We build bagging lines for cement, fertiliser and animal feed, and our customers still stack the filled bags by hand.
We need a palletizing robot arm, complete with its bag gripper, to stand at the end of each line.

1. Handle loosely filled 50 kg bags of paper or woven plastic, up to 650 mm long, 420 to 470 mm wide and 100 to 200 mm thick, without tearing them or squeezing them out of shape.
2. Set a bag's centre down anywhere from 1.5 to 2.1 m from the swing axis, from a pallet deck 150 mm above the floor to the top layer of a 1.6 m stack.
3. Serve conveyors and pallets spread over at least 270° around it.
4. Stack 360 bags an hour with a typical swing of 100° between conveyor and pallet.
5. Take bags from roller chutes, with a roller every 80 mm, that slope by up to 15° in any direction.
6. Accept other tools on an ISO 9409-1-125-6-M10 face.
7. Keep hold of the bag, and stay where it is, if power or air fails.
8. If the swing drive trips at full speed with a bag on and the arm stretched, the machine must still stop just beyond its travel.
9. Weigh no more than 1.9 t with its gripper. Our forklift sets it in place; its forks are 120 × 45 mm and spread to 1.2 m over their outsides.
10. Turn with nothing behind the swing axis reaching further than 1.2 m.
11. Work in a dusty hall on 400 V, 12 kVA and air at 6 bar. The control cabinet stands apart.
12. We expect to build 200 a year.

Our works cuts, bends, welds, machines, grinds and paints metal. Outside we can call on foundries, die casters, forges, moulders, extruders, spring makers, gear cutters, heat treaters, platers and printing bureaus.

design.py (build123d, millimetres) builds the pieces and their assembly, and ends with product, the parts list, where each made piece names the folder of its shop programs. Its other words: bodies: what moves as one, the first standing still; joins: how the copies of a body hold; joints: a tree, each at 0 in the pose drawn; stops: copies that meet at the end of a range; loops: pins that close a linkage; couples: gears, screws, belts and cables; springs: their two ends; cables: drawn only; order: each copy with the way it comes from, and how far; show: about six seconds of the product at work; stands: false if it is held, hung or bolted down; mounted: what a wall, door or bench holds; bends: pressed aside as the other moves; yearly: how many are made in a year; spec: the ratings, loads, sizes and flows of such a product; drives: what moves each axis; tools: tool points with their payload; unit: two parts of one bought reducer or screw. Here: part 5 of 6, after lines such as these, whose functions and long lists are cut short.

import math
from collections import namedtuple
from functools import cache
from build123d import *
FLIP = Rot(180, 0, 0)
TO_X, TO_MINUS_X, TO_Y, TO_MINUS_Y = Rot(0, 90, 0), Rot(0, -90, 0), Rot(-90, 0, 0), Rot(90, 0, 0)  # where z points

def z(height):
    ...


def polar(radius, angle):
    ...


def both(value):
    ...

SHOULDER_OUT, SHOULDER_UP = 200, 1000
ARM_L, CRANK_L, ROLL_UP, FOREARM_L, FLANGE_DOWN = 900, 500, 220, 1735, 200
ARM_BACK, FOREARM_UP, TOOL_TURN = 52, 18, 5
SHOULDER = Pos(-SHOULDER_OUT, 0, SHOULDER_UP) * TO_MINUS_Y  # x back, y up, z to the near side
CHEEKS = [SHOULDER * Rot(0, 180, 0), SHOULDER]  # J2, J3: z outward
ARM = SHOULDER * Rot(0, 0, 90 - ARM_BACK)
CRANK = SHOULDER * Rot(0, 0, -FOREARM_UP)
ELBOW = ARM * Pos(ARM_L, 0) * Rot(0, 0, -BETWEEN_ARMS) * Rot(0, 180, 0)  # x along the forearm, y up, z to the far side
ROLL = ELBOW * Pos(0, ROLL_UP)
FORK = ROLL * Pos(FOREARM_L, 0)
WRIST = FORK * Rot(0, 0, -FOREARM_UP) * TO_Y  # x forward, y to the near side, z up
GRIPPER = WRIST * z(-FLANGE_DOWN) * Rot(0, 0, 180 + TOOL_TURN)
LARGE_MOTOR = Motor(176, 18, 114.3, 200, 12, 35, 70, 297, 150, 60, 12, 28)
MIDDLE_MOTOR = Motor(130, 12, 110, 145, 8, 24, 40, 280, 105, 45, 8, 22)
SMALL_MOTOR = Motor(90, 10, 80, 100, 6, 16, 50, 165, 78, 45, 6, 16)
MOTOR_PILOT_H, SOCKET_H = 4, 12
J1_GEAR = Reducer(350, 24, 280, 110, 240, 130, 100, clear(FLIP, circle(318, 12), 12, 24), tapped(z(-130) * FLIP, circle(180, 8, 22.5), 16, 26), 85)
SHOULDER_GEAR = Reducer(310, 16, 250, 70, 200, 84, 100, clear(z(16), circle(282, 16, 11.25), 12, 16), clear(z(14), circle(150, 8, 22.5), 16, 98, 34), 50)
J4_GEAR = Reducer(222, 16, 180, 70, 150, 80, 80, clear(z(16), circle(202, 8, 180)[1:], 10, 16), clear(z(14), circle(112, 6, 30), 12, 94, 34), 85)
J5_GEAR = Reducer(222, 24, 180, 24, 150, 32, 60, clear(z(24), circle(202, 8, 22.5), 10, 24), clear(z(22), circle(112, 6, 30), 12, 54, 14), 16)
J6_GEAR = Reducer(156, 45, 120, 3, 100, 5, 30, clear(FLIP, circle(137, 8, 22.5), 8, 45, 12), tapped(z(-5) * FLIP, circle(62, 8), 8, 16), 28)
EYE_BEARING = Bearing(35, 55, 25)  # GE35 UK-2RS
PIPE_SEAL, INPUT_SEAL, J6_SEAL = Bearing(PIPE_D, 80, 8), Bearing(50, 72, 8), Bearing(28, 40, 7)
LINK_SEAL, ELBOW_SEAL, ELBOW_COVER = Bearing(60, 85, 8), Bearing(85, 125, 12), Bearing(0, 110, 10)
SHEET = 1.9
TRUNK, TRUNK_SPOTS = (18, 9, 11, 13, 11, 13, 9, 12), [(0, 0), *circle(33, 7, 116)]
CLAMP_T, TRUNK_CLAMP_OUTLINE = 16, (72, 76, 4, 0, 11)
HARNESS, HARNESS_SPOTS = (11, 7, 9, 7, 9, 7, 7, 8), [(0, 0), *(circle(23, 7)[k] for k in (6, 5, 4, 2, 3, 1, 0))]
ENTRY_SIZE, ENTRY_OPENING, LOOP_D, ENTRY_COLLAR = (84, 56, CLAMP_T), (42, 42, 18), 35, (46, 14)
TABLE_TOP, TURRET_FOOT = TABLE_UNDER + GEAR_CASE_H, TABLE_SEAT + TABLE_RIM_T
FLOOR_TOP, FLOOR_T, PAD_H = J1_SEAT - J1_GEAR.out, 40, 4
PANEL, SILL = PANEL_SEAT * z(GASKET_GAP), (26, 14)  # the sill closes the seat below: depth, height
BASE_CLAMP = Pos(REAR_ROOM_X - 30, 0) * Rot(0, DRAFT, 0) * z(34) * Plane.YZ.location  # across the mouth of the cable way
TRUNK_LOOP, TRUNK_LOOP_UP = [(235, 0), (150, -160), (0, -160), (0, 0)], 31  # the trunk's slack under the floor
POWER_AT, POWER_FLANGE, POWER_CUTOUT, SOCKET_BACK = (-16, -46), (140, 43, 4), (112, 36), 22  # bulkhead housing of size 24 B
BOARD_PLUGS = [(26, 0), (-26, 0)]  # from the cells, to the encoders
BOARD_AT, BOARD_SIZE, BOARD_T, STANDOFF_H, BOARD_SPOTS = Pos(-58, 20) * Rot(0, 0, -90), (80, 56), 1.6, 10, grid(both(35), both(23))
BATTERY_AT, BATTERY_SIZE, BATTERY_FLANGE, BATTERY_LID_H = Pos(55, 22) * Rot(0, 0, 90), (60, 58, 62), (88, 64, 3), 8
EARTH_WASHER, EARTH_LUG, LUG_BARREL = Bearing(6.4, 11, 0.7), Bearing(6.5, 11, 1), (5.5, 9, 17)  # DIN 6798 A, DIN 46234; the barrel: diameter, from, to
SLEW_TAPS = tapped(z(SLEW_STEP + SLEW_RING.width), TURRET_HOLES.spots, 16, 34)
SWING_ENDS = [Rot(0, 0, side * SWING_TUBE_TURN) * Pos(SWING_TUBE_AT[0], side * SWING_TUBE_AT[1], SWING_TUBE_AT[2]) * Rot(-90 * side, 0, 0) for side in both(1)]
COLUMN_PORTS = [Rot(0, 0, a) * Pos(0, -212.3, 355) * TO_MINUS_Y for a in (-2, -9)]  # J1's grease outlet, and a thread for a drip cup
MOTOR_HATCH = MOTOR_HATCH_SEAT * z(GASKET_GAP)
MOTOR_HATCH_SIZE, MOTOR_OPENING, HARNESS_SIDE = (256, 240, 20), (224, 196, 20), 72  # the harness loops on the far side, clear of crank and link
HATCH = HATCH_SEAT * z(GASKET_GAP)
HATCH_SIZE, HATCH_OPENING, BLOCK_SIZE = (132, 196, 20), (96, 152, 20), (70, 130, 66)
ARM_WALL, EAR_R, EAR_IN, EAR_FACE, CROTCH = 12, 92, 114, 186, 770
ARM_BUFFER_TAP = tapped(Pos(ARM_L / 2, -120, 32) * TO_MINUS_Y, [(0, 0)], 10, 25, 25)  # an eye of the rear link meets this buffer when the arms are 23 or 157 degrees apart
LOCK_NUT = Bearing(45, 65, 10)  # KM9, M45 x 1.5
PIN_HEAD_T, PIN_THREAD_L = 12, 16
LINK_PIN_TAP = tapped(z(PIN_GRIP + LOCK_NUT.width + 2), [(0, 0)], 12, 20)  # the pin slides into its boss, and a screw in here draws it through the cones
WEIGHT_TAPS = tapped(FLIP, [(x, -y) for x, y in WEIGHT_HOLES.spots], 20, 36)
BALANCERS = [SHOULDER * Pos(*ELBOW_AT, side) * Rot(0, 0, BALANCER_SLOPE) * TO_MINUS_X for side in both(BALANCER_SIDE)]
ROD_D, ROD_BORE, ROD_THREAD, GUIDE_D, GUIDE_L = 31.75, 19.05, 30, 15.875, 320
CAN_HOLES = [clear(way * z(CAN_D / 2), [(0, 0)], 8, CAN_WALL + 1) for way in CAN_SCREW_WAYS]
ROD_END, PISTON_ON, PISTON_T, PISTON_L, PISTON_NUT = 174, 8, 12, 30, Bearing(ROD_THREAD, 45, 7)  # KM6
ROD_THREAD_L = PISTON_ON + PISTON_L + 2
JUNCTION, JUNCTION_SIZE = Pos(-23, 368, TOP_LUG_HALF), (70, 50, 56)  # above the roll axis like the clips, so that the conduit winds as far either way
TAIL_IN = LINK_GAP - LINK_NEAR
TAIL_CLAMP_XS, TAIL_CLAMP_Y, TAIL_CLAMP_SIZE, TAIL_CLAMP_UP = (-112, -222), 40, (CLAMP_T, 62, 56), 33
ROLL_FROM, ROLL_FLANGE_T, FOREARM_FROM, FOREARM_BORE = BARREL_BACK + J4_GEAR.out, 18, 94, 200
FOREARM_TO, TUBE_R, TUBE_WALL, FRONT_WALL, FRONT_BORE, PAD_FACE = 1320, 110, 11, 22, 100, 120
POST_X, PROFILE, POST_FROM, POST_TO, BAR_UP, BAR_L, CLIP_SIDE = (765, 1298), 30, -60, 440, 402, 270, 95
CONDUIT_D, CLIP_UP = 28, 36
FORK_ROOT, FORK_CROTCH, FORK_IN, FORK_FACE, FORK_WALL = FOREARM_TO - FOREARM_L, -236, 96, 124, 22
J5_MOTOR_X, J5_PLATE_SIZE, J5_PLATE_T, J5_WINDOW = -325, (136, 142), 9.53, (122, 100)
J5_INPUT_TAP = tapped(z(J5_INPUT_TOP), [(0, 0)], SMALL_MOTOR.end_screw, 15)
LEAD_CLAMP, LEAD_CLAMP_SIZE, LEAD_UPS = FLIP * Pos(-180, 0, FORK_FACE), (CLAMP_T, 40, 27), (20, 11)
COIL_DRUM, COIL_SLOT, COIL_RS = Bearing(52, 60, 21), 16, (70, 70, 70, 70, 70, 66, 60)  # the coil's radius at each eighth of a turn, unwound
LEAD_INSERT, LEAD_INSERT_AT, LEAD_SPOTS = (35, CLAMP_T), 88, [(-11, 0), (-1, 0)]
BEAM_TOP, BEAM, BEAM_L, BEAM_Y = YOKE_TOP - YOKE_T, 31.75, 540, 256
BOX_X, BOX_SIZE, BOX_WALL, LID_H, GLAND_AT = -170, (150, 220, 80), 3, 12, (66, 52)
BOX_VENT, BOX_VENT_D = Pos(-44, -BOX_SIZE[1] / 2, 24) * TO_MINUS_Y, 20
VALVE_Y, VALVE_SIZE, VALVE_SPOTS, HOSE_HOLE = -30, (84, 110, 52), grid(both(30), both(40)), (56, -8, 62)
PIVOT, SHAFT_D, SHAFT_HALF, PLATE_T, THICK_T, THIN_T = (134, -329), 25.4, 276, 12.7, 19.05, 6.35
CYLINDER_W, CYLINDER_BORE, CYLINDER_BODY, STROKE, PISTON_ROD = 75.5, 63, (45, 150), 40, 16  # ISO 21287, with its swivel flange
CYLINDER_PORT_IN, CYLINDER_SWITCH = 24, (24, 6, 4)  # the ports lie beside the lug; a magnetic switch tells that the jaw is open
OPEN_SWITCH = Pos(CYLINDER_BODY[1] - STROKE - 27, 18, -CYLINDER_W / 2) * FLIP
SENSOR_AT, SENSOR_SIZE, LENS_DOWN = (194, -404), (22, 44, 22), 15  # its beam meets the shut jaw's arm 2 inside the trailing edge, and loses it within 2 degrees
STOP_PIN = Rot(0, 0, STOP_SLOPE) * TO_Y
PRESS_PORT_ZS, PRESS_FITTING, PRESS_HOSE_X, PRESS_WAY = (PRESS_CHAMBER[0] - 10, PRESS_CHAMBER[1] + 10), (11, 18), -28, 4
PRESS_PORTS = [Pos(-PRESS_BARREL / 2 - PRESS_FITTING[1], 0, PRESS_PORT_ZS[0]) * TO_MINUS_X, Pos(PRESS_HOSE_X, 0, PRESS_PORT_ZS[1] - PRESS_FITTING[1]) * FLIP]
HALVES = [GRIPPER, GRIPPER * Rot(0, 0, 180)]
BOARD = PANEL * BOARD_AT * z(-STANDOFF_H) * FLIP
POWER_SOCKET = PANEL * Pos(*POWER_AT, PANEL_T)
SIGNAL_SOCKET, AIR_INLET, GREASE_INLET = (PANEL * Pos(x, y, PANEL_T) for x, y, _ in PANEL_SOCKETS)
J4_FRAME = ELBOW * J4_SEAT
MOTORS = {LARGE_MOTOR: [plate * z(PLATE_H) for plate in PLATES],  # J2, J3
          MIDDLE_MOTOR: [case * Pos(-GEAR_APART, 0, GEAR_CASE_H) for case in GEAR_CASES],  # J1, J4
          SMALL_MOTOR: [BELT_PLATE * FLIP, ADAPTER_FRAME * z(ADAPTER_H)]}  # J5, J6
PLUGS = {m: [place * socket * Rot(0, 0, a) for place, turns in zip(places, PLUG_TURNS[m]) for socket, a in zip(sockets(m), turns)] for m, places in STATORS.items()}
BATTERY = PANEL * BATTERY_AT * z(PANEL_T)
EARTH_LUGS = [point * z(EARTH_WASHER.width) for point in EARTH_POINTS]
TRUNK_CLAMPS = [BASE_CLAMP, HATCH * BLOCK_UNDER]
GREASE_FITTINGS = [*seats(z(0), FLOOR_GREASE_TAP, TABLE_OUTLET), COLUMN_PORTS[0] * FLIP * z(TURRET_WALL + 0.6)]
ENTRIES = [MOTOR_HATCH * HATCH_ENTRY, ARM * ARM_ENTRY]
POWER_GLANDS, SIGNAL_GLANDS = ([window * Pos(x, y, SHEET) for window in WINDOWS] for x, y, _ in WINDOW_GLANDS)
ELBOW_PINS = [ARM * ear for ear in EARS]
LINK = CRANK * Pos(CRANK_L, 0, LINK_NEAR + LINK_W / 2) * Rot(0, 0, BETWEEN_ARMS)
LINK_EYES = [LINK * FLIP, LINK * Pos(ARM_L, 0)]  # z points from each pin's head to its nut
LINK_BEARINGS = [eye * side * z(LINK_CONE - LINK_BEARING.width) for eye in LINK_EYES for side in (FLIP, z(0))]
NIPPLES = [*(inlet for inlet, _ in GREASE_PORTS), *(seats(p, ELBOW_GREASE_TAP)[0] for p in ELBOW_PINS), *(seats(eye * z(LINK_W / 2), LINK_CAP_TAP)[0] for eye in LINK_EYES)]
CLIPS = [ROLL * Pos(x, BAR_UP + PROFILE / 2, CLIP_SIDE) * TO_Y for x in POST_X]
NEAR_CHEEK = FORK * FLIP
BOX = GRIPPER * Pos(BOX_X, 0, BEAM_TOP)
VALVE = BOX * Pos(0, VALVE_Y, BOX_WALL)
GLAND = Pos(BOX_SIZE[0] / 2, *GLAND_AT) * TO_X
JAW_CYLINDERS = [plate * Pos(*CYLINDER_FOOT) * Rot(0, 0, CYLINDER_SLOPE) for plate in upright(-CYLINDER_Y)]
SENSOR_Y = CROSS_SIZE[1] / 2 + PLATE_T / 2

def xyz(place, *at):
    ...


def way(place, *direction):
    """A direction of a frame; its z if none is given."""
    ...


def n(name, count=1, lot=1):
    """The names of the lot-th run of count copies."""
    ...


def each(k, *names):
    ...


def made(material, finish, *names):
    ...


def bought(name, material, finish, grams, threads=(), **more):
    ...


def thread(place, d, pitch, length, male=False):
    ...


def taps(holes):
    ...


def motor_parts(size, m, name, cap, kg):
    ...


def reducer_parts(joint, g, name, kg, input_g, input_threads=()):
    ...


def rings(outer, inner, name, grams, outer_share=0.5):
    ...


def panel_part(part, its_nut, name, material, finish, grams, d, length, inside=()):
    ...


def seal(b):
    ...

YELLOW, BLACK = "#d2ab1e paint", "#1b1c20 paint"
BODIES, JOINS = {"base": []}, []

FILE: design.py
def put(body, copies, place, *direction, travel=150, **joins):
    """A step of assembly: copies of a body (or of one body each) come along a direction of a frame, and are joined to others by press, weld, ..."""
    copies = [copies] if isinstance(copies, str) else copies
    for owner, copy in zip([body] * len(copies) if isinstance(body, str) else body, copies):
        BODIES.setdefault(owner, []).append(copy)
    JOINS.extend([copy, other, how] for how, others in joins.items() for other in ([others] if isinstance(others, str) else others) for copy in copies)
    return {"put": copies, "from": way(place, *direction), "travel": travel}


def group(name, steps, place, *direction, travel=400):
    return [{"group": name, "steps": steps}, {"put": ["@" + name], "from": way(place, *direction), "travel": travel}]


def put_bearing(outer, inner, place, *direction):
    """Each ring as (body, copy), and after these the copy that it is pressed into or onto, unless it slides."""
    JOINS.extend([copy, *seat, "press"] for _, copy, *seat in (outer, inner) if seat)
    return put((outer[0], inner[0]), [outer[1], inner[1]], place, *direction)


def put_motor(size, k, body, shaft, place):
    parts = each(k, *(f"{size} motor {part}" for part in ("stator", "brake", "encoder", "rotor")))
    return [put((body, body, body, shaft), parts, place), put(body, n(f"{size} motor screw", 4, k), place, travel=420)]


def put_plugs(size, m, k, body):
    return [put(body, copy, place, travel=40) for copy, place in zip(n(f"{size} motor plug", 2, k), PLUGS[m][2 * k - 2:])]


def put_reducer(joint, k, bodies, place, *direction):
    return put(bodies, each(k, *(f"{joint} reducer {part}" for part in ("case", "carrier", "input"))), place, *direction, travel=260)


def put_geared_motor(k, body, joint):
    """The middle motor: its pinion slides on over the key, and the end screw draws it against the shaft's shoulder."""
    place, shaft = MOTORS[MIDDLE_MOTOR][k - 1], f"{joint} rotor"
    motor, screws = put_motor("Middle", k, body, shaft, place)
    pinion = [put(shaft, copy, place * FLIP) for copy in each(k, "Pinion", "Pinion washer", "Pinion screw")]
    return [*group(f"{joint} motor", [motor, *pinion], place), screws, *put_plugs("Middle", MIDDLE_MOTOR, k, body)]


def base_steps():
    top = z(0)
    panel = [put("base", "Connector panel-1", PANEL), put("base", each(1, "Power socket", "Signal socket", "Air inlet", "Grease bulkhead", "Battery box"), PANEL),
             put("base", [*n("Power socket screw", 4), *n("Battery screw", 2), "Grease nipple-3"], PANEL),
             put("base", "Earth washer-3", PANEL * FLIP), put("base", "Earth lug-3", PANEL * FLIP),
             put("base", [*each(1, "Signal socket nut", "Air inlet nut", "Grease bulkhead nut", "Earth stud"), *n("Power socket nut", 4), *n("Battery nut", 2)], PANEL * FLIP),
             put("base", "Earth nut-1", PANEL), put("base", "Earth nut-2", PANEL), put("base", n("Standoff screw", 4), PANEL),
             put("base", n("Standoff", 4), PANEL * FLIP), put("base", "Battery board-1", PANEL * FLIP), put("base", n("Board screw", 4), PANEL * FLIP)]
    table = [put_reducer("J1", 1, ("turret", "base", "J1 input"), top), put("J1 input", "Centre gear-1", top), put("J1 input", "Gear circlip-1", top, snap="J1 reducer input-1"),
             put("base", "Cable pipe-1", top, travel=300, press="J1 reducer carrier-1"), put("turret", "Table-1", top), put("turret", n("J1 case screw", 12), FLIP, travel=200),
             put("turret", "Pipe seal-1", top, press="Table-1"), put("turret", "Grease fitting-2", top),
             put("base", "Pipe liner-1", top, glue="Cable pipe-1"), put("base", "Pipe liner-3", FLIP, glue="J1 reducer carrier-1")]
    turret = [put("turret", "Turret-1", top), put("turret", "Grease fitting-3", GREASE_FITTINGS[2]), put("turret", "Grease plug-3", COLUMN_PORTS[0]), put("turret", "Deck buffer-1", top, travel=40),
              put("turret", "Pad screw-5", HATCH, travel=40)]
    stop = [put("base", "Swing stop-1", top), *(put("base", copy, end, travel=40, weld="Swing stop-1") for copy, end in zip(n("Swing buffer", 2), SWING_ENDS))]
    hatch = [put("turret", "Motor hatch-1", MOTOR_HATCH), put("turret", "Harness grommet-1", MOTOR_HATCH), put("turret", n("Harness grommet screw", 2), MOTOR_HATCH),
             put("turret", n("Harness grommet nut", 2), MOTOR_HATCH * FLIP)]
    bottom = [put("base", "Bottom cover-1", FLIP), put("base", n("Drain filter", 3), top, travel=40, glue="Bottom cover-1")]  # the cover is bedded in sealant
    return [put("base", "Base-1", top), put(("base", "turret"), ["Slewing outer ring-1", "Slewing inner ring-1"], top), put("base", n("Slewing ring screw", 22), top),
            put("base", n("Shear sleeve", 2), top), *group("swing stop", stop, top), put("base", n("Swing stop screw", 2), top),
            *group("table", table, top), put("base", [*n("J1 carrier screw", 8), "Grease fitting-1"], FLIP), *put_geared_motor(1, "turret", "J1"),
            *group("turret", turret, top, travel=450), *(put("turret", n(name, 10), top, travel=1050) for name in ("Turret washer", "Turret screw")), put("turret", n("Breast screw", 6), FLIP, travel=350),
            put("turret", "Motor hatch gasket-1", MOTOR_HATCH), *group("motor hatch", hatch, MOTOR_HATCH, travel=150), put("turret", n("Motor hatch screw", 10), MOTOR_HATCH),
            put("base", "Trunk clamp-1", BASE_CLAMP, 0, -1, 0), put("base", n("Trunk clamp screw", 2), BASE_CLAMP, travel=300),
            *(put("base", n(name, 2), PANEL) for name in ("Earth washer", "Earth lug", "Earth screw")),
            put("base", "Panel gasket-1", PANEL), *group("panel", panel, PANEL), put("base", n("Panel screw", 8), PANEL), *group("bottom cover", bottom, FLIP, travel=150), put("base", n("Bottom cover screw", 10), FLIP)]


def shoulder_steps():
    arm = [put("lower arm", "Lower arm-1", ARM), put("lower arm", "Hub pin-1", ARM * FLIP, travel=220, press="Lower arm-1"),
           put("lower arm", "Deck buffer-2", ARM * ARM_BUFFER_TAP.at), put_bearing(("crank", "Hub bearing outer ring-1"), ("lower arm", "Hub bearing inner ring-1", "Hub pin-1"), ARM), put("crank", "Crank-1", ARM, travel=200)]
    steps = group("arm and crank", arm, z(0), travel=600)
    for k, (cheek, hub, joint) in enumerate(zip(CHEEKS, ("lower arm", "crank"), ("J2", "J3")), 1):
        pocket = [put("turret", f"Pocket foot-{k}", cheek), put("turret", n("Pocket rib", 2, k), cheek, weld=f"Pocket foot-{k}"),
                  put("turret", f"Pocket web-{k}", z(0), weld=[f"Pocket foot-{k}", *n("Pocket rib", 2, k)]), put("turret", f"Fork pocket-{k}", cheek, weld=[f"Pocket web-{k}", *n("Pocket rib", 2, k)])]
        steps += [put_reducer("Shoulder", k, ("turret", hub, f"{joint} rotor"), cheek), put(hub, n("Shoulder carrier screw", 8, k), cheek),
                  put("turret", f"Motor plate-{k}", cheek), *(put("turret", n(name, 12, k), cheek) for name in ("Motor plate washer", "Motor plate screw")),
                  put("turret", f"Input seal-{k}", cheek, press=f"Motor plate-{k}"),
                  put("turret", each(k, "Grease nipple", "Grease plug"), cheek), *put_motor("Large", k, "turret", f"{joint} rotor", cheek), *put_plugs("Large", LARGE_MOTOR, k, "turret"),
                  put("turret", f"Anchor pin-{k}", cheek), put("turret", n("Anchor pin screw", 4, k), cheek),
                  *group(f"pocket {k}", pocket, cheek), put("turret", n("Pocket screw", 4, k), cheek, travel=500)]
    return steps


def linkage_steps():
    housing, link, pins = [put("elbow", "Elbow housing-1", ELBOW)], [put("rear link", "Rear link-1", LINK)], []
    for k, place in enumerate(ELBOW_PINS, 1):
        housing += [put("elbow", f"Elbow end cover-{k}", place, press="Elbow housing-1"),
                    put_bearing(("elbow", f"Elbow bearing cup-{k}", "Elbow housing-1"), ("lower arm", f"Elbow bearing cone-{k}", f"Elbow pin-{k}"), place),
                    put("elbow", f"Elbow seal-{k}", place, press="Elbow housing-1")]
        pins += [put("lower arm", f"Elbow shim-{k}", place), put("lower arm", f"Elbow pin-{k}", place), put("lower arm", n("Elbow pin screw", 6, k), place),
                 put("lower arm", f"Grease nipple-{4 + k}", NIPPLES[3 + k], travel=60)]
    steps, pins = [*group("elbow housing", housing, ELBOW, 0, 1, 0), *pins], []
    for k, (eye, body) in enumerate(zip(LINK_EYES, ("crank", "elbow")), 1):
        link += [put_bearing(("rear link", f"Link bearing cup-{j}", "Rear link-1"), (body, f"Link bearing cone-{j}", f"Link pin-{k}"), LINK_BEARINGS[j - 1]) for j in (2 * k - 1, 2 * k)]
        link += [put("rear link", f"Link seal-{k}", eye * FLIP, press="Rear link-1"), put(body, f"Link spacer-{k}", eye * FLIP)]
        pins += [put(body, f"Link pin-{k}", eye * FLIP), put(body, n("Link pin screw", 4, k), eye * FLIP), put(body, f"Lock nut-{k}", eye),
                 put("rear link", f"Link cap-{k}", eye), put("rear link", n("Link cap screw", 4, k), eye), put("rear link", f"Grease nipple-{6 + k}", eye)]
    weight = [put("crank", "Outer weight-1", CRANK), put("crank", n("Weight stud", 2), CRANK * FLIP)]
    return [*steps, *group("rear link", link, LINK, 0, -1, 0), *pins, *group("weight", weight, CRANK), put("crank", "Counterweight-1", CRANK * FLIP, travel=350),
            put("crank", "Counterweight-2", CRANK * FLIP, travel=200), put("crank", n("Weight nut", 2), CRANK * FLIP)]


def balancer_steps(k):
    at, back, side, can, pull, upper, lower = BALANCERS[k - 1], BALANCERS[k - 1] * FLIP, CHEEKS[k - 1], f"balancer {k}", f"balancer rod {k}", 2 * k - 1, 2 * k
    head = [put(can, f"Balancer head-{k}", at), put(can, f"Balancer eye-{upper}", back, weld=f"Balancer head-{k}"), put(can, f"Guide bar-{k}", at, weld=f"Balancer head-{k}"),
            put_bearing((can, *each(upper, "Eye bearing outer ring", "Balancer eye")), ("lower arm", f"Eye bearing inner ring-{upper}"), side * FLIP)]
    pull_rod = [put(pull, f"Pull rod-{k}", at), put(pull, f"Balancer eye-{lower}", at, weld=f"Pull rod-{k}"), put(pull, f"Guide bush-{k}", back, press=f"Pull rod-{k}"),
                put_bearing((pull, *each(lower, "Eye bearing outer ring", "Balancer eye")), ("turret", f"Eye bearing inner ring-{lower}"), side * FLIP)]
    whole = [put(can, f"Balancer tube-{k}", at), put(can, f"Balancer cap-{k}", at, weld=f"Balancer tube-{k}"), put(can, f"Rod bush-{k}", at, press=f"Balancer cap-{k}"),
             *group(f"pull rod {k}", pull_rod, at, travel=450), put(can, each(k, "Outer spring", "Inner spring"), back, travel=520), put(pull, f"Piston-{k}", back),
             put(pull, f"Piston nut-{k}", back), *group(f"balancer head {k}", head, back), *(put(can, copy, at * holes.at, travel=40) for copy, holes in zip(n("Balancer screw", 6, k), CAN_HOLES))]
    return [*group(f"balancer unit {k}", whole, side, travel=EYE_BEARING.width + 6),
            *(put(body, f"{name}-{j}", side, travel=40) for body, j in (("lower arm", upper), ("turret", lower)) for name in ("Keeper", "Keeper screw")), put(can, n("Jack plug", 2, k), back)]

def forearm_steps():
    ahead, near = ROLL * TO_X, NEAR_CHEEK
    tube = [put("forearm", "Forearm-1", ahead), put("forearm", "Roll shaft-1", J4_FRAME), put("forearm", n("Roll shaft screw", 12), J4_FRAME),
            put_bearing(("elbow", "Roll bearing outer ring-1"), ("forearm", "Roll bearing inner ring-1", "Roll shaft-1"), J4_FRAME)]
    j6 = [put("wrist", "Wrist adapter-1", WRIST), put("wrist", "J6 seal-1", WRIST, press="Wrist adapter-1"), put_reducer("J6", 1, ("wrist", "gripper", "J6 rotor"), WRIST * FLIP),
          put("wrist", n("J6 case screw", 8), WRIST * FLIP), *put_motor("Small", 2, "wrist", "J6 rotor", WRIST)]
    wrist = [put("wrist", "Wrist housing-1", WRIST), *group("J6 drive", j6, WRIST * FLIP), put("wrist", n("Adapter screw", 8), WRIST * FLIP), put("gripper", "Tool flange-1", WRIST * FLIP),
             put("gripper", n("Tool flange screw", 8), WRIST * FLIP), put("gripper", "Tool dowel-1", WRIST * FLIP, press="Tool flange-1"), *put_plugs("Small", SMALL_MOTOR, 2, "wrist")]
    j5 = [put("forearm", "Belt plate-1", FORK), *put_motor("Small", 1, "forearm", "J5 rotor", near)]
    trunnion = [put("wrist", "Trunnion-1", near, press="Wrist housing-1"), put_bearing(("forearm", "Wrist bearing outer ring-1"), ("wrist", "Wrist bearing inner ring-1", "Trunnion-1"), FORK)]
    return [*group("forearm", tube, ahead), put_reducer("J4", 1, ("elbow", "forearm", "J4 input"), J4_FRAME), put("forearm", n("J4 carrier screw", 6), J4_FRAME),
            put("J4 input", "Centre gear-2", J4_FRAME), put("J4 input", "Gear circlip-2", J4_FRAME, snap="J4 reducer input-1"),
            put("forearm", "Cable pipe-2", J4_FRAME, travel=300, press="J4 reducer carrier-1"),
            put("elbow", "Gear case-1", J4_FRAME), put("elbow", n("Gear case washer", 7), J4_FRAME), put("elbow", n("Gear case screw", 7), J4_FRAME), put("elbow", "Pipe seal-2", J4_FRAME, press="Gear case-1"),
            put("forearm", "Pipe liner-2", J4_FRAME, glue="Cable pipe-2"), put("elbow", each(4, "Grease nipple", "Grease plug"), J4_FRAME), *put_geared_motor(2, "elbow", "J4"),
            put("forearm", "Fork-1", ahead), put("forearm", n("Fork washer", 8), ahead, travel=600), put("forearm", n("Fork screw", 8), ahead, travel=600), *group("wrist", wrist, ahead),
            put_reducer("J5", 1, ("forearm", "wrist", "J5 input"), FORK), put("forearm", n("J5 case screw", 8), FORK), put("wrist", n("J5 carrier screw", 6), FORK),
            *group("trunnion", trunnion, near, travel=150), put("wrist", "Coil drum-1", near, glue="Trunnion-1"), put("wrist", "Lead insert-1", near, press="Coil drum-1"),
            put("forearm", "Lead clamp-1", near), put("forearm", n("Lead clamp screw", 2), near),
            *group("J5 motor", j5, FORK), put("forearm", n("Belt plate screw", 4), FORK), *put_plugs("Small", SMALL_MOTOR, 1, "forearm"),
            *(put(("J5 rotor", "J5 input"), copies, FORK) for copies in (each(1, "Motor pulley", "Reducer pulley"), n("Pulley washer", 2), n("Pulley screw", 2))),
            {"put": put("forearm", "Timing belt-1", FORK)["put"], "in_place": "wound"},  # laid on slack, then tensioned by sliding the motor's plate
            put("forearm", "Crotch cover-1", FORK, 0, 1, 0, travel=250), put("forearm", n("Crotch cover screw", 4), ahead, travel=30), put("forearm", "Belt cover-1", FORK),
            put("forearm", n("Belt cover screw", 5), FORK), put("forearm", "Cable cover-1", near), put("forearm", n("Cable cover screw", 6), near)]


def dress_steps():
    hatch = [put("turret", "Turret hatch-1", HATCH), put("turret", "Harness connector block-1", HATCH * FLIP), put("turret", n("Sealing washer", 2), HATCH), put("turret", n("Hatch screw", 2, 5), HATCH),
             put("turret", "Trunk clamp-2", HATCH * FLIP), put("turret", n("Trunk clamp screw", 2, 2), HATCH * FLIP)]
    steps = [put("turret", "Hatch gasket-1", HATCH, travel=30), *group("hatch", hatch, HATCH, travel=95), put("turret", n("Hatch screw", 8), HATCH, travel=30)]
    for k, cheek in enumerate(CHEEKS, 1):
        cover = [put("turret", f"Window cover-{k}", cheek), put("turret", each(k, "Power gland", "Signal gland"), cheek), put("turret", each(k, "Power gland nut", "Signal gland nut"), cheek * FLIP)]
        steps += [put("turret", f"Window gasket-{k}", cheek), *group(f"window {k}", cover, cheek, travel=150), put("turret", n("Window screw", 4, k), cheek)]
    steps += [put("lower arm", "Harness grommet-2", ENTRIES[1]), put("lower arm", n("Harness grommet screw", 2, 2), ENTRIES[1]), put("forearm", "Forearm cover-1", NEAR_CHEEK),
              put("forearm", [*n("Forearm cover screw", 6), *n("Pad screw", 2)], NEAR_CHEEK), put("elbow", n("Pad screw", 2, 2), NEAR_CHEEK)]
    steps += [put("elbow", n("Tail clamp", 2), ELBOW * FLIP), put("elbow", n("Tail clamp screw", 4), ELBOW * FLIP)]
    steps += [put("elbow", "Conduit junction-1", ELBOW), put("elbow", n("Junction screw", 2), ELBOW)]
    steps.append(put("forearm", n("Outrigger post", 2), NEAR_CHEEK))
    for k in (1, 2):
        steps += [put("forearm", n("Bar pin", 2, k), ROLL, press=f"Outrigger post-{k}"), put("forearm", f"Outrigger bar-{k}", ROLL, press=n("Bar pin", 2, k))]
    return [*steps, put("forearm", n("Outrigger washer", 6), NEAR_CHEEK), put("forearm", [*n("Outrigger screw", 4), *n("Bar screw", 2)], NEAR_CHEEK),
            put("forearm", n("Conduit clip", 2), CLIPS[0]), put("forearm", n("Outrigger washer", 2, 4), CLIPS[0] * FLIP), put("forearm", n("Clip screw", 2), CLIPS[0] * FLIP)]


def half_steps(k):
    """One jaw with its cross plate, stays and side plate."""
    half, jaw, frame = HALVES[k - 1], f"jaw {k}", "gripper"
    under, ends = half * FLIP, [(2 * k - 1, half * TO_MINUS_Y), (2 * k, half * TO_Y)]
    steps = [put(jaw, f"Jaw shaft-{k}", half), put(jaw, f"Jaw lever-{k}", ends[0][1], weld=f"Jaw shaft-{k}"), *(put(jaw, f"Jaw arm-{j}", end, weld=f"Jaw shaft-{k}") for j, end in ends),
             put(jaw, f"Tine bar-{k}", under, weld=n("Jaw arm", 2, k)), put(jaw, n("Tine", 10, k), under, weld=f"Tine bar-{k}"),  # set parallel in a comb jig, and TIG welded all round with 309L
             put(jaw, n("Tine screw", 10, k), half, travel=400), put(jaw, f"Tie rod-{k}", half * TO_X)]
    stays = [put(frame, f"Knee rod-{k}", half)]
    for (j, end), inner, outer in zip(ends, (4 * k - 2, 4 * k - 1), (4 * k - 3, 4 * k)):
        steps += [put(jaw, f"Tie rod screw-{j}", end), put(frame, f"Jaw bush-{j}", end), put(frame, f"Hanger-{j}", end, press=f"Jaw bush-{j}")]
        stays += [put(frame, f"Stay link-{inner}", end), put(frame, each(j, "Stay", "Stay lug"), end), put(frame, f"Stay link-{outer}", end),
                  put(frame, each(j, "Knee screw", "Stay screw"), end), put(frame, f"Stay nut-{j}", end * FLIP, travel=30)]
    plate = [put(frame, f"Cross plate-{k}", half), put(frame, f"Cylinder lug-{k}", half), put(frame, n("Cylinder lug screw", 3, k), under)]
    stop = [put(frame, f"Jaw buffer-{k}", half), put(frame, f"Buffer nut-{k}", half)]
    steps += [put((f"cylinder {k}", f"piston rod {k}"), each(k, "Jaw cylinder", "Jaw piston rod"), JAW_CYLINDERS[k - 1] * TO_MINUS_X),
              put(f"piston rod {k}", f"Clevis screw-{2 * k}", ends[1][1]), put(f"piston rod {k}", f"Clevis nut-{2 * k}", ends[0][1], travel=20),
              *group(f"stays {k}", stays, half), *group(f"cross plate {k}", plate, half), put(frame, [*n("Hanger screw", 4, k), *n("Stay lug screw", 4, k)], half),
              put(f"cylinder {k}", f"Clevis screw-{2 * k - 1}", ends[1][1]), put(f"cylinder {k}", f"Clevis nut-{2 * k - 1}", ends[0][1]),
              put(frame, n("Slider", 2, k), half), put(frame, n("Slider screw", 4, k), under, travel=300), *group(f"buffer {k}", stop, under, travel=60),
              put(jaw, f"Stop lever-{k}", ends[0][1]), put(jaw, f"Stop lever pin-{k}", half * TO_MINUS_Y * STOP_PIN * FLIP, press=each(k, "Jaw shaft", "Stop lever")),
              put(frame, f"Side plate-{k}", half * TO_MINUS_X, travel=300), put(frame, n("Side plate screw", 4, k), half * TO_MINUS_X, travel=300)]
    sensor = [put(frame, f"Sensor post-{k}", half), put(frame, f"Jaw sensor-{k}", ends[0][1]), put(frame, n("Sensor screw", 2, k), ends[1][1])]
    return [{"group": f"jaw unit {k}", "steps": steps}, {"put": [f"@jaw unit {k}"], "path": [[40 * v for v in way(under)], [500 * v for v in way(half * TO_X)]]},
            put(frame, n("Slider cap", 2, k), half), put(frame, n("Slider clamp screw", 8, k), half),
            *group(f"sensor {k}", sensor, ends[1][1]), put(frame, n("Sensor post screw", 2, k), ends[1][1])]


def gripper_steps():
    """The stem goes on the robot first; the gripper is built aside and screwed to it from below."""
    frame, under = "gripper", GRIPPER * FLIP
    stem = [put(frame, "Stem-1", GRIPPER), put(frame, "Stem flange-1", GRIPPER, weld="Stem-1"), put(frame, "Stem foot-1", under, weld="Stem-1"), put(frame, "Tool dowel-2", under, press="Stem foot-1")]
    box = [put(frame, "Valve box-1", GRIPPER), *(put(frame, copy, BOX * place, travel=20) for copy, place in (
        ("Conduit gland-1", GLAND), ("Gland nut-1", GLAND * FLIP), ("Box vent-1", BOX_VENT), ("Box vent nut-1", BOX_VENT * FLIP)))]
    steps = [put(frame, "Yoke-1", under), put(frame, n("Beam", 2), under), put(frame, n("Beam screw", 4), GRIPPER),
             put(frame, "Tray-1", under), put(frame, n("Tray screw", 2), under), put(frame, "End bar-1", GRIPPER * TO_MINUS_X), put(frame, n("End bar screw", 2), GRIPPER * TO_MINUS_X),
             put(frame, n("Tray screw", 2, 2), GRIPPER), *group("valve box", box, GRIPPER), put(frame, "Hose grommet-1", GRIPPER), put(frame, "Valve terminal-1", GRIPPER),
             put(frame, n("Valve screw", 4), under), put(frame, "Box lid-1", GRIPPER), put(frame, n("Lid screw", 4), GRIPPER),
             put((frame, "press plate"), ["Press cylinder-1", "Press rod-1"], under), put(frame, n("Press cylinder screw", 4), under), *half_steps(1), *half_steps(2)]
    return [*group("stem", stem, under), put(frame, n("Stem screw", 6), under, travel=200), *group("gripper", steps, under), put(frame, n("Yoke screw", 4), under, travel=300),
            put("press plate", "Press plate-1", under), put("press plate", n("Press plate screw", 2), under)]


ORDER = [*base_steps(), *shoulder_steps(), *linkage_steps(), *balancer_steps(1), *balancer_steps(2), *forearm_steps(), *dress_steps(), *gripper_steps()]


def joint(name, on, moves, place, kind="hinge", **more):
    return {"name": name, "type": kind, "on": on, "moves": moves, "at": xyz(place), "axis": way(place), **more}


def loop(first, second, place):
    return {"between": [first, second], "at": xyz(place), "axis": way(place)}


def drive(name, size, k, rated, peak, speed):
    return {"joint": name, "by": each(k, f"{size} motor stator", f"{size} motor rotor"), "rated": rated, "peak": peak, "speed": speed, "brake": True}


def level(swing, arm, forearm, tool=0, roll=0, jaws=0, press=0):
    """A palletizing pose, with the flange level: the lower arm's lean ahead and the forearm's rise."""
    return {"J1": swing, "J2": ARM_BACK + arm, "J3": forearm - FOREARM_UP, "J4": roll, "J5": FOREARM_UP - forearm, "J6": tool, "open 1": jaws, "open 2": jaws, "press": press}


def cable(d, *legs, finish="black rubber", widest=0):
    """A cable along straight runs with wide bends; each leg is (body, frame, corner, corner, ...)."""
    bodies, corners = zip(*((body, (frame * Pos(*corner)).position) for body, frame, *points in legs for corner in points))
    runs = [b - a for a, b in zip(corners, corners[1:])]
    bends = [0, *(math.tan(math.radians(a.get_angle(b)) / 2) for a, b in zip(runs, runs[1:])), 0]
    radii = [0.96 * run.length / max(a + b, 0.1) for run, a, b in zip(runs, bends, bends[1:])]
    leads = [bend * min(*radii[max(k - 1, 0):k + 1], widest or 8 * d) for k, bend in enumerate(bends)]
    through = [[bodies[k + end], xyz(Pos(corners[k + end] + run.normalized() * leads[k + end] * (1 - 2 * end))), xyz(Pos(run.normalized()))] for k, run in enumerate(runs) for end in (0, 1)]
    return {"d": d, "finish": finish, "through": through}


def to_plug(body, m, k, straight):
    """The last leg of a lead, into a motor's plug."""
    return body, PLUGS[m][k] * z(SOCKET_H + m.plug / 2), (0, -m.plug - straight, 0), (0, -m.plug, 0)


def strand(offset, *legs):
    """The legs of one line in a round bundle that follows the given legs; offset is its place beside the bundle's first point, in the first leg's frame."""
    bodies, corners = zip(*((body, (frame * Pos(*corner)).position) for body, frame, *points in legs for corner in points))
    runs = [(b - a).normalized() for a, b in zip(corners, corners[1:])]
    points = [(legs[0][1] * Pos(*legs[0][2]) * Pos(*offset)).position]
    for corner, run, onward in zip(corners[1:], runs, [*runs[1:], runs[-1]]):
        points.append(points[-1] + run * ((corner - points[-1]).dot(run + onward) / run.dot(run + onward)))
    return [(body, z(0), tuple(point)) for body, point in zip(bodies, points)]


def trunk(k, socket):
    """From a panel socket through the base's clamp, in a loop under the floor, and up the lined J1 pipe to the clamp under the connector block."""
    below = strand(TRUNK_SPOTS[k], ("base", BASE_CLAMP, (0, 0, 70), (0, 0, CLAMP_T), (0, 0, 0)), ("base", z(TRUNK_LOOP_UP), *TRUNK_LOOP), ("base", z(0), (0, 0, FLOOR_TOP + 30)))
    above = strand(TRUNK_SPOTS[k], ("turret", TRUNK_CLAMPS[1], (0, 0, 0), (0, 0, CLAMP_T), (0, 0, 55)), ("turret", z(0), (0, 0, TABLE_TOP + 70), (0, 0, TABLE_TOP + 20)))
    return cable(TRUNK[k], ("base", socket, (0, 0, -SOCKET_BACK), (0, 0, -72)), *below, *above[::-1], widest=BUNDLE_BEND)


def to_lug(k):
    """The last leg of an earth wire, into its ring terminal."""
    d, _, end = LUG_BARREL
    return "base", EARTH_LUGS[k] * z(d / 2), (0, -end - 16, 4), (0, -end, 0)


def j1_lead(d, k):
    x, y, height = -20 + 16 * k, -104 - 14 * k, PLUGS[MIDDLE_MOTOR][k].position.Z
    return cable(d, ("turret", HATCH, (x, -BLOCK_SIZE[1] / 2, -52), (x, y, -52)), ("turret", z(0), *[(-22, y, 545)] * k, (-28, y, height)), to_plug("turret", MIDDLE_MOTOR, k, 10))


def shoulder_lead(d, k):
    """From the connector block through a gland to the plug of a large motor: k = 0, 1 for J2 and 2, 3 for J3."""
    side, coder = both(1)[k < 2], k % 2
    x, _, height = (POWER_GLANDS, SIGNAL_GLANDS)[coder][k // 2].position
    outside = [(x, side * 262, height), (x - 10, side * 340, 850), (x - 10, side * 500, 875)] if coder else [(x, side * 275, height), (-SHOULDER_OUT, side * 350, 870)]
    return cable(d, ("turret", HATCH, (22 * coder, side * BLOCK_SIZE[1] / 2, -34), (22 * coder, side * (138 + 14 * coder), -34)),
                 ("turret", z(0), (-10, side * (138 + 14 * coder), 570 - 20 * coder), *((x, side * y, height) for y in (125 + 25 * coder, 196, 226)), *outside), to_plug("turret", LARGE_MOTOR, k, 45))


def j2_loop():
    """The sleeved loop between the two entry frames. It pays out for J2's whole range, yet is too short to reach the counterweights, however it sways."""
    mouth, half = CLAMP_T + ENTRY_COLLAR[1], len(LOOP) // 2
    return [("turret", ENTRIES[0], (0, 0, CLAMP_T), (0, 0, mouth), (0, 0, mouth + LOOP_LEADS[0])), ("turret", SHOULDER * z(-HARNESS_SIDE), *LOOP[:half]),
            ("lower arm", SHOULDER * z(-HARNESS_SIDE), *LOOP[half:]), ("lower arm", ENTRIES[1], (0, 0, mouth + LOOP_LEADS[1]), (0, 0, mouth), (0, 0, CLAMP_T))]


def arm_legs(k):
    """The k-th line of the upper harness: out of the turret, round J2, up inside the lower arm, through the elbow's axis and along the tail in its clamps."""
    u, v = HARNESS_SPOTS[k]
    across = TAIL_IN + PAD_H - TAIL_CLAMP_UP
    turret = strand((u, v), ("turret", ENTRIES[0], (0, 0, -SHEET), (0, 0, -70)), ("turret", z(0), (-120, 104, 630)), ("turret", HATCH, (-110, 42, -46), (-BLOCK_SIZE[0] / 2, 42, -46)))
    shoulder = strand((u, v), *j2_loop(), ("lower arm", ENTRIES[1], (0, 0, -24), (0, 0, -115)), ("lower arm", ARM, (320, 1, -HARNESS_SIDE)))
    elbow = strand((0, -u, -v), ("lower arm", ARM * z(-across), (650, 12), (CROTCH, 12), (ARM_L + 10, 12)),
                   ("elbow", ELBOW * Pos(0, TAIL_CLAMP_Y, across), (-60, 0), (TAIL_CLAMP_XS[0] + CLAMP_T / 2, 0), (TAIL_CLAMP_XS[1] - CLAMP_T / 2, 0)))
    return [*turret[::-1], *shoulder, *elbow]


def past_clamps(k, x):
    """Where the k-th line turns off behind the tail's clamps."""
    u, v = HARNESS_SPOTS[k]
    return x, TAIL_CLAMP_Y - u, TAIL_IN + PAD_H - TAIL_CLAMP_UP + v


def j4_lead(k):
    return cable(HARNESS[k], *arm_legs(k), ("elbow", ELBOW, past_clamps(k, -285 + 25 * k), (-340, 10 - 14 * k, -130)), to_plug("elbow", MIDDLE_MOTOR, k + 2, 50), widest=BUNDLE_BEND)


def gripper_line(k):
    """Up behind the gear case and over the tail, to the conduit's junction."""
    up = both(6)[k - 6]
    return cable(HARNESS[k], *arm_legs(k), ("elbow", ELBOW, past_clamps(k, -335 - up), (-350 - up, 130, 14)),
                 ("elbow", ELBOW * JUNCTION, (-250 - up, up, 30), (-JUNCTION_SIZE[0] / 2, up, 30)), widest=BUNDLE_BEND)


def wrist_legs(line, up, across):
    """On from the tail's clamps in a loop behind the gear case, and through the J4 pipe and the forearm."""
    x = -300 - 1.2 * up
    return [*arm_legs(line), ("elbow", ELBOW, past_clamps(line, x + 10), (x, 112, 8 + across), (x, ROLL_UP + up, across)),
            ("forearm", ROLL, (FOREARM_FROM, up, across), (FOREARM_TO - 10, up, across))]


def j5_lead(k):
    side = both(1)[k]
    return cable(HARNESS[4 + k], *wrist_legs(4 + k, 6 * side, 6), ("forearm", FORK, (J5_MOTOR_X - 15, 62 * side, -20)), to_plug("forearm", SMALL_MOTOR, k, 46), widest=BUNDLE_BEND)


def j6_lead(k):
    up, level, (x, y) = both(6)[1 - k], FORK_FACE + LEAD_UPS[k], LEAD_SPOTS[k]
    coil = [polar(r / math.cos(math.pi / 8), 67.5 - 45 * i) for i, r in enumerate(COIL_RS)]
    return cable(HARNESS[2 + k], *wrist_legs(2 + k, up, -6), ("forearm", FORK, (FORK_ROOT + 38, up, -6), (FORK_ROOT + 40, up, -level)),
                 ("forearm", FORK * LEAD_CLAMP * z(LEAD_UPS[k]), (-40, 0), (-CLAMP_T / 2, 0), (CLAMP_T / 2, 0), (45, 0)), ("forearm", NEAR_CHEEK * z(level), (-120, COIL_RS[0]), *coil[:4]),
                 ("wrist", NEAR_CHEEK * z(level), *coil[4:], (-28, 57), (46, 57), (46, y), (x, y)), ("wrist", NEAR_CHEEK, (x, y, LEAD_INSERT_AT + CLAMP_T), (x, y, LEAD_INSERT_AT - 8), (x, y, 50)),
                 ("wrist", WRIST, (x, 50, 32), (x + 17, 50, 105 + 30 * k)), to_plug("wrist", SMALL_MOTOR, k + 2, 44), widest=BUNDLE_BEND)


def valve_leg(k):
    """The k-th line from the valve terminal, down through the floor of its box and under the yoke."""
    x, y = HOSE_HOLE[1] + 9 * (k % 4 - 1.5), HOSE_HOLE[2] + 10 * (k // 4 - 0.5)
    return "gripper", BOX, (x, VALVE_Y + VALVE_SIZE[1] / 2, 30 + 10 * (k // 4)), (x, y, 30 + 10 * (k // 4)), (x, y, -54 + 7 * (k % 4))


def to_cylinder(k, height):
    """The way from under the valve box to the inner side of a jaw's cylinder."""
    return [("gripper", GRIPPER, (-110, 50, height), (-100, -90, height))] * (k == 0)


def jaw_hose(k):
    at, along = JAW_CYLINDERS[k // 2], (CYLINDER_BODY[0] + 15, CYLINDER_BODY[1] - 15)[k % 2]
    return cable(6, valve_leg((0, 1, 4, 5)[k]), *to_cylinder(k // 2, -225 + 7 * k), (f"cylinder {k // 2 + 1}", at * z(-CYLINDER_PORT_IN), (along, CYLINDER_W / 2 + 45, 0), (along, CYLINDER_W / 2, 0)))


def press_hose(k):
    """To the rod end of the press cylinder, or up through the yoke and the stem's foot to its cap end."""
    height = -40 + 7 * k
    corners = [(-80, 0, height), (PRESS_HOSE_X, 0, height)] if k else [(-72, 0, height), (-72, 0, PRESS_PORT_ZS[0])]
    return cable(6, valve_leg(2 + k), ("gripper", GRIPPER * z(BEAM_TOP), *corners, tuple(PRESS_PORTS[k].position)))


def switch_lead(k):
    return cable(3, valve_leg(9 + k), *to_cylinder(k, -235), (f"cylinder {k + 1}", JAW_CYLINDERS[k] * OPEN_SWITCH, (0, 0, 30), (0, 0, CYLINDER_SWITCH[2])))


def sensor_lead(k):
    """Over the cylinder lugs, and down behind the jaw's shaft."""
    x, y, top = SENSOR_AT[0], SENSOR_Y - (PLATE_T + SENSOR_SIZE[2]) / 2, SENSOR_AT[1] + SENSOR_SIZE[1] / 2
    return cable(4, valve_leg(7 - k), ("gripper", HALVES[k], (110, 115, -186), (120, 195, -186), (120, y, -272), (x, y, -272), (x, y, top)))


# Rails, all from the controller's cabinet through the panel: 400 V 3-phase from six servo amplifiers (peak J1 and J4 30 A on 2.5 mm2, J2 and J3 40 A on 4 mm2,
# J5 and J6 12 A on 1 mm2); 24 V 6 A for the brakes, on a pair in each motor's power lead; 5 V 2 A for the encoders, kept at 6 V by the battery board when the
# robot is off; 24 V 1 A for the three valves, the two light sensors (jaw shut) and the two cylinder switches (jaw open);
# air at 6 bar. The power socket's earth goes on 6 mm2 to a bare boss of the base, and by a core of each power lead to every motor; a strap bonds the panel.
# All moving lines are robot torsion cable. The trunk has 0.97 m between its clamps for J1's 147 degrees each way, under 180 a metre.
# The robot works inside a fence. The stop buttons and the gate's switch open the cabinet's two contactors: the amplifiers and the brake rail go dead, and springs shut the brakes.
BUNDLE_BEND = 120
LOOP, LOOP_LEADS = [(334, -266), (461, -241), (501, -118), (414, -22)], (98, 71)  # the corners of the J2 loop: from the shoulder axis, and before each entry frame
CLIP_Y = BAR_UP + PROFILE / 2 + CLIP_UP
CABLES = [
    *(trunk(k, socket) for k, socket in enumerate([SIGNAL_SOCKET, *(POWER_SOCKET * Pos(18 * k - 45, 0) for k in range(6)), AIR_INLET])),
    cable(6, ("base", GREASE_INLET, (0, 0, -SOCKET_BACK), (0, 0, -70)), ("base", z(0), (440, 40, 72), (360, 60, 52), (250, 60, 52), (170, 110, 52), (70, 90, 28)), ("base", GREASE_FITTINGS[0], (0, 0, 44), (0, 0, 13))),  # J1's grease, in
    cable(6, ("turret", GREASE_FITTINGS[1], (0, 0, 13), (0, 0, 55)), ("turret", GREASE_FITTINGS[2], (0, 0, 50), (0, 0, 13))),  # and out
    cable(5, ("base", POWER_SOCKET, (-52, 13, -SOCKET_BACK), (-52, 13, -76)), to_lug(0), finish="green plastic"),  # earth
    cable(5, ("base", EARTH_LUGS[2] * z(LUG_BARREL[0] / 2), (0, -LUG_BARREL[2], 0), (-1, -LUG_BARREL[2] - 12, 10), (-6, -LUG_BARREL[2] - 12, 34), (-16, 0, 56)), to_lug(1), finish="green plastic"),  # the panel's strap
    cable(3, ("base", BATTERY, (-20, 20, -BATTERY_SIZE[2]), (-20, 20, -80)), ("base", BOARD, (*BOARD_PLUGS[0], 67), (*BOARD_PLUGS[0], BOARD_T))),  # cells, two cores
    cable(3, ("base", BOARD, (*BOARD_PLUGS[1], BOARD_T), (*BOARD_PLUGS[1], 40)), ("base", SIGNAL_SOCKET, (-13, 0, -53), (-13, 0, -SOCKET_BACK))),  # backup, two cores
    j1_lead(11, 0), j1_lead(7, 1), *(shoulder_lead(d, k) for k, d in enumerate((13, 7, 13, 7))),  # for each motor: power with brake, then encoder
    j4_lead(0), j4_lead(1), j6_lead(0), j6_lead(1), j5_lead(0), j5_lead(1),
    gripper_line(6), gripper_line(7),  # signals and air
    cable(LOOP_D, *j2_loop(), widest=BUNDLE_BEND),  # the sleeve
    # The conduit holds both and slides in its clips. Its rear loop winds round the forearm for J4's range, its front loop round the stem for those of J5 and J6.
    cable(CONDUIT_D, ("elbow", ELBOW * JUNCTION, (JUNCTION_SIZE[0] / 2, 4, 36), (160, 4, 36)), ("elbow", ROLL, (165, 45, 215), (230, -175, 130)),
          ("forearm", ROLL, (525, -190, 110), (615, 130, 150), (665, CLIP_Y, CLIP_SIDE), (POST_X[0], CLIP_Y, CLIP_SIDE), (830, CLIP_Y, CLIP_SIDE), (sum(POST_X) / 2, CLIP_Y - 18, CLIP_SIDE),
           (1230, CLIP_Y, CLIP_SIDE), (POST_X[1], CLIP_Y, CLIP_SIDE), (1470, CLIP_Y, CLIP_SIDE), (1380, 130, 210), (1250, -250, 180)),
          ("gripper", BOX * GLAND, (0, 0, 200), (0, 0, -12))),
    *(cable(d, ("gripper", BOX * GLAND, (0, y, -12), (0, y, -38 - y)), ("gripper", VALVE, (37 - y, VALVE_SIZE[1] / 2, GLAND_AT[1] - BOX_WALL))) for d, y in zip(HARNESS[6:], (-2, 7))),
    *(jaw_hose(k) for k in range(4)), sensor_lead(0), sensor_lead(1), switch_lead(0), switch_lead(1),
    press_hose(0), press_hose(1),
]
AT_CONVEYOR, LIFTED, AT_PALLET = (0, 10, -25), (45, -10, 5, 45), (100, 40, -30, 90)

product = {
    "name": "Six-axis palletizing robot with bag gripper",
    "yearly": 200,
    "pieces": {
        **made("cast iron", "#4a4d50 paint", "Base"),
        **made("cast iron", YELLOW, "Table"),
        **made("ductile iron", YELLOW, "Turret", "Lower arm", "Crank", "Rear link", "Elbow housing", "Roll shaft"),
        **made("aluminium A356", YELLOW, "Gear case", "Forearm", "Fork", "Cable cover", "Belt cover"),  # all but the covers are A356-T6
        **made("aluminium A356", BLACK, "Wrist housing"),  # A356-T6
        **made("aluminium 6061-T6", BLACK, "Wrist adapter", "Link cap"),
        **made("mild steel S235", YELLOW, "Motor plate", "Counterweight", "Turret hatch", "Motor hatch", "Crotch cover", "Keeper"),
        "Outer weight": {"folder": "outer_weight", "material": "mild steel S235", "finish": YELLOW, "threads": taps(WEIGHT_TAPS)},
        **made("structural steel S355", YELLOW, "Balancer tube", "Balancer head", "Balancer cap", "Balancer eye"),
        **made("mild steel S235", BLACK, "Connector panel", "Window cover"),
        **made("structural steel S355", BLACK, "Fork pocket", "Pocket foot", "Pocket rib", "Pocket web"),
        **made("alloy steel 42CrMo4", "blackened steel", "Anchor pin", "Elbow pin"),
        "Link pin": {"folder": "link_pin", "material": "alloy steel 42CrMo4", "finish": "blackened steel", "threads": thread(LINK_PIN_TAP.at, LOCK_NUT.bore, 1.5, -PIN_THREAD_L, True)},
        **made("steel C45", "blackened steel", "Hub pin", "Link spacer", "Trunnion", "Tool flange"),
        **made("case-hardening steel 16MnCr5", "ground steel", "Pinion", "Centre gear"),
        **made("mild steel S235", "zinc steel", "Cable pipe", "Belt plate", "Stem", "Stem flange"),
        **made("structural steel S355", "steel", "Guide bar"),
        "Pull rod": {"folder": "pull_rod", "material": "structural steel S355", "finish": "chrome", "threads": thread(z(0), ROD_THREAD, 1.5, ROD_THREAD_L, True)},
        "Piston": {"folder": "piston", "material": "structural steel S355", "finish": "blackened steel", "threads": thread(z(0), ROD_THREAD, 1.5, PISTON_L)},
        **made("spring steel", "blackened steel", "Outer spring", "Inner spring"),
        **made("aluminium 6063-T6", "aluminium", "Outrigger post", "Outrigger bar"),
        **made("aluminium 6061-T6", "aluminium", "Yoke", "Beam", "Tray", "End bar", "Slider", "Cross plate", "Hanger", "Stay lug", "Sensor post", "Knee rod", "Tie rod", "Press plate"),
        **made("mild steel S235", "#55585a paint", "Jaw shaft", "Jaw arm", "Jaw lever", "Stay link", "Cylinder lug"),
        **made("aluminium 6061-T6", "#55585a paint", "Stop lever", "Stay"),
        **made("mild steel S235", "#8b9298 paint", "Tine bar"),
        **made("aluminium 6061-T6", "#8f4a50 paint", "Side plate"),
        **made("stainless steel 304", "stainless steel", "Tine", "Elbow shim"),
        **made("FR4", "green plastic", "Battery board"),
        **made("mild steel S235", BLACK, "Swing stop", "Bottom cover"),
        **made("mild steel S235", YELLOW, "Forearm cover"),
        **made("mild steel S235", "zinc steel", "Stem foot"),
        **made("aluminium 6061-T6", "aluminium", "Slider cap"),
        **made("mild steel S235", BLACK, "Swing buffer"),
        **made("alloy steel 42CrMo4", "blackened steel", "Shear sleeve"),
        **made("foam", "black rubber", "Panel gasket", "Hatch gasket", "Motor hatch gasket", "Window gasket"),  # closed-cell EPDM
        **made("PA6", "black plastic", "Pipe liner"),
        **made("PA12", "black plastic", "Coil drum"),
        **motor_parts("Large", LARGE_MOTOR, "AC servo motor 176 frame, 4.5 kW, 22 N m at stall, 3000 rpm, with 24 V brake 35 N m, absolute encoder and seals", "#b3222c plastic", 38),
        **motor_parts("Middle", MIDDLE_MOTOR, "AC servo motor 130 frame, 3.8 kW, 15 N m at stall, 3000 rpm, with 24 V brake 18 N m, absolute encoder and seals", "black plastic", 19),
        **motor_parts("Small", SMALL_MOTOR, "AC servo motor 90 frame, 1.4 kW, 5 N m at stall, to 4000 rpm, with 24 V brake 8 N m, absolute encoder and seals", "black plastic", 6),
        **reducer_parts("J1", J1_GEAR, "hollow cycloidal reducer 60:1, 2100 N m, component set without main bearings, end float 0.5, with output seal, grease port and O-rings", 56, 2000),
        **reducer_parts("Shoulder", SHOULDER_GEAR, "cycloidal reducer 185:1, 3100 N m, with output seal and O-rings", 36, 1200),
        **reducer_parts("J4", J4_GEAR, "hollow cycloidal reducer 50:1, 980 N m, with output seal and O-rings", 16, 1400),
        **reducer_parts("J5", J5_GEAR, "sealed cycloidal reducer 150:1, 780 N m, greased for life, with input shaft", 11, 130, taps(J5_INPUT_TAP)),
        **reducer_parts("J6", J6_GEAR, "cycloidal reducer 81:1, 320 N m, greased for life, with output seal and O-rings", 7, 460),
        "Slewing outer ring": bought("bolted crossed roller bearing 430 x 600 x 54, sealed, drilled to order", "bearing steel 100Cr6", YELLOW, 23000),
        "Slewing inner ring": bought("bolted crossed roller bearing 430 x 600 x 54, sealed, drilled to order", "bearing steel 100Cr6", YELLOW, 26000, taps(SLEW_TAPS)),
        **rings("Link bearing cup", "Link bearing cone", "taper roller bearing 30209, 45 x 85 x 20.75", 480, 0.33),
        **rings("Elbow bearing cup", "Elbow bearing cone", "taper roller bearing 30214, 70 x 125 x 26.25", 1250, 0.33),
        **rings("Hub bearing outer ring", "Hub bearing inner ring", "ball bearing 6211-2RS, 55 x 100 x 21", 610),
        **rings("Roll bearing outer ring", "Roll bearing inner ring", "crossed roller bearing CRBH15025 UU, 150 x 210 x 25, solid rings, sealed", 3160, 0.57),
        **rings("Wrist bearing outer ring", "Wrist bearing inner ring", "ball bearing 6012-2RS, 60 x 95 x 18", 420),
        **rings("Eye bearing outer ring", "Eye bearing inner ring", "maintenance-free spherical plain bearing GE35 UK-2RS, PTFE fabric liner, sealed, 35 x 55 x 25", 230),
        "Pipe seal": seal(PIPE_SEAL), "Input seal": seal(INPUT_SEAL), "J6 seal": seal(J6_SEAL), "Link seal": seal(LINK_SEAL), "Elbow seal": seal(ELBOW_SEAL),
        "Elbow end cover": bought("end cover seal 110 x 10", "rubber NBR", "black rubber", 85),
        "Gear circlip": bought("shaft circlip DIN 471 85 x 3, groove 81.5 x 3.15", "spring steel", "blackened steel", 36),
        "Pinion washer": bought("washer ISO 7094, 9 x 28 x 3", "steel", "zinc steel", 13),
        "Pulley washer": bought("washer ISO 7094, 6.6 x 22 x 2", "steel", "zinc steel", 5),
        "Lock nut": bought("slotted lock nut KM9, M45x1.5, self-locking", "steel", "blackened steel", 120, thread(z(0), LOCK_NUT.bore, 1.5, LOCK_NUT.width)),
        "Piston nut": bought("slotted lock nut KM6, M30x1.5, self-locking", "steel", "blackened steel", 45, thread(z(0), ROD_THREAD, 1.5, PISTON_NUT.width)),
        "Rod bush": bought("bronze bush 1 1/4 x 1 1/2 x 1 in", "sintered bronze", "bronze", 60),
        "Guide bush": bought("bronze bush 16 x 22 x 25", "sintered bronze", "bronze", 32),
        "Jaw bush": bought("flanged bronze bush 1 x 1 1/4 x 3/4 in", "sintered bronze", "bronze", 50),
        "Motor pulley": bought("flanged timing pulley 5MGT, 26 teeth, 15 mm belt, with hub, bore 16, keyway", "steel", "blackened steel", 260),
        "Reducer pulley": bought("timing pulley 5MGT, 34 teeth, 15 mm belt, bore 16, keyway", "steel", "blackened steel", 290),
        "Timing belt": bought("timing belt 5MGT, 15 wide, endless, 800 long", "rubber", "black rubber", 41, flexible=True),
        "Grease nipple": bought("grease nipple DIN 71412 A M8", "steel", "zinc steel", 6, thread(z(0), 8, 1.25, -7, True)),
        "Grease plug": bought("screw plug M8", "steel", "zinc steel", 8, thread(z(0), 8, 1.25, -8, True)),
        "Grease fitting": bought("grease line fitting M8 for 6 mm tube", "steel", "zinc steel", 10, thread(z(0), 8, 1.25, -7, True)),
        "Jack plug": bought("screw plug M12", "steel", "zinc steel", 20, thread(z(0), 12, 1.75, -12, True)),
        "Deck buffer": bought("rubber buffer 50 x 20, stud M10 x 28", "rubber", "black rubber", 90, thread(z(0), 10, 1.5, -28, True)),
        "Jaw buffer": bought("rubber buffer 40 x 40, stud M8 x 23", "rubber", "black rubber", 85, thread(z(0), 8, 1.25, -23, True)),
        "Harness grommet": bought("split cable entry frame with flange seal, eight sealing inserts and a collar for a 35 mm sleeve, IP65, strain relieving", "PA6-GF30", "black plastic", 95),
        "Trunk clamp": bought("split cable clamp with rubber inserts for eight lines of 9 to 18 mm", "PA6-GF30", "black plastic", 90),
        "Tail clamp": bought("split cable clamp with rubber inserts for eight lines of 7 to 11 mm", "PA6-GF30", "black plastic", 60),
        "Lead clamp": bought("split cable clamp with rubber inserts for two lines of 7 and 9 mm", "PA6-GF30", "black plastic", 20),
        "Lead insert": bought("slit clamping insert 35 x 16 for two cables of 7 and 9 mm", "rubber NBR", "black rubber", 16),
        "Earth washer": bought("serrated lock washer DIN 6798 A 6.4", "spring steel", "zinc steel", 0.4),
        "Earth lug": bought("ring terminal DIN 46234, M6, 6 mm2", "copper", "tin", 2),
        "Sealing washer": bought("bonded sealing washer M6, 6.7 x 11 x 1", "steel", "zinc steel", 0.5),
        "Bar pin": bought("coiled spring pin ISO 8750, 4 x 10", "spring steel", "blackened steel", 0.8),

        "Outrigger washer": bought("washer ISO 7094, 9 x 28 x 3", "steel", "zinc steel", 13),  # it spans the slot and bears on the profile's solid corners
        "Hose grommet": bought("rubber grommet 50 x 56 x 6", "rubber", "black rubber", 10),
        "Drain filter": bought("sintered bronze filter disc 20 x 2", "sintered bronze", "bronze", 4),
        "Power socket": bought("keyed modular connector in a size 24 B bulkhead housing, IP65, 400 V: 16 poles 40 A, 8 poles 16 A, 12 poles 10 A and earth", "aluminium", "aluminium", 420),
        **panel_part("Signal socket", "Signal socket nut", "keyed circular panel connector, 55 poles, 50 V 5 A", "zinc", "zinc steel", 180, 36, SOCKET_BACK),
        **panel_part("Air inlet", "Air inlet nut", "bulkhead push-in fitting M20x1.5 for 12 mm tube", "brass", "nickel", 55, 20, SOCKET_BACK),
        **panel_part("Grease bulkhead", "Grease bulkhead nut", "bulkhead coupling M14x1.5, M8 inside, for 6 mm grease line", "steel", "zinc steel", 28, 14, SOCKET_BACK, thread(z(5), 8, 1.25, -10)),
        **panel_part("Power gland", "Power gland nut", "cable gland M20, IP68, for 13 mm cable", "PA6", "black plastic", 9, 20, 10),
        **panel_part("Signal gland", "Signal gland nut", "cable gland M16, IP68, for 7 mm cable", "PA6", "black plastic", 7, 16, 10),
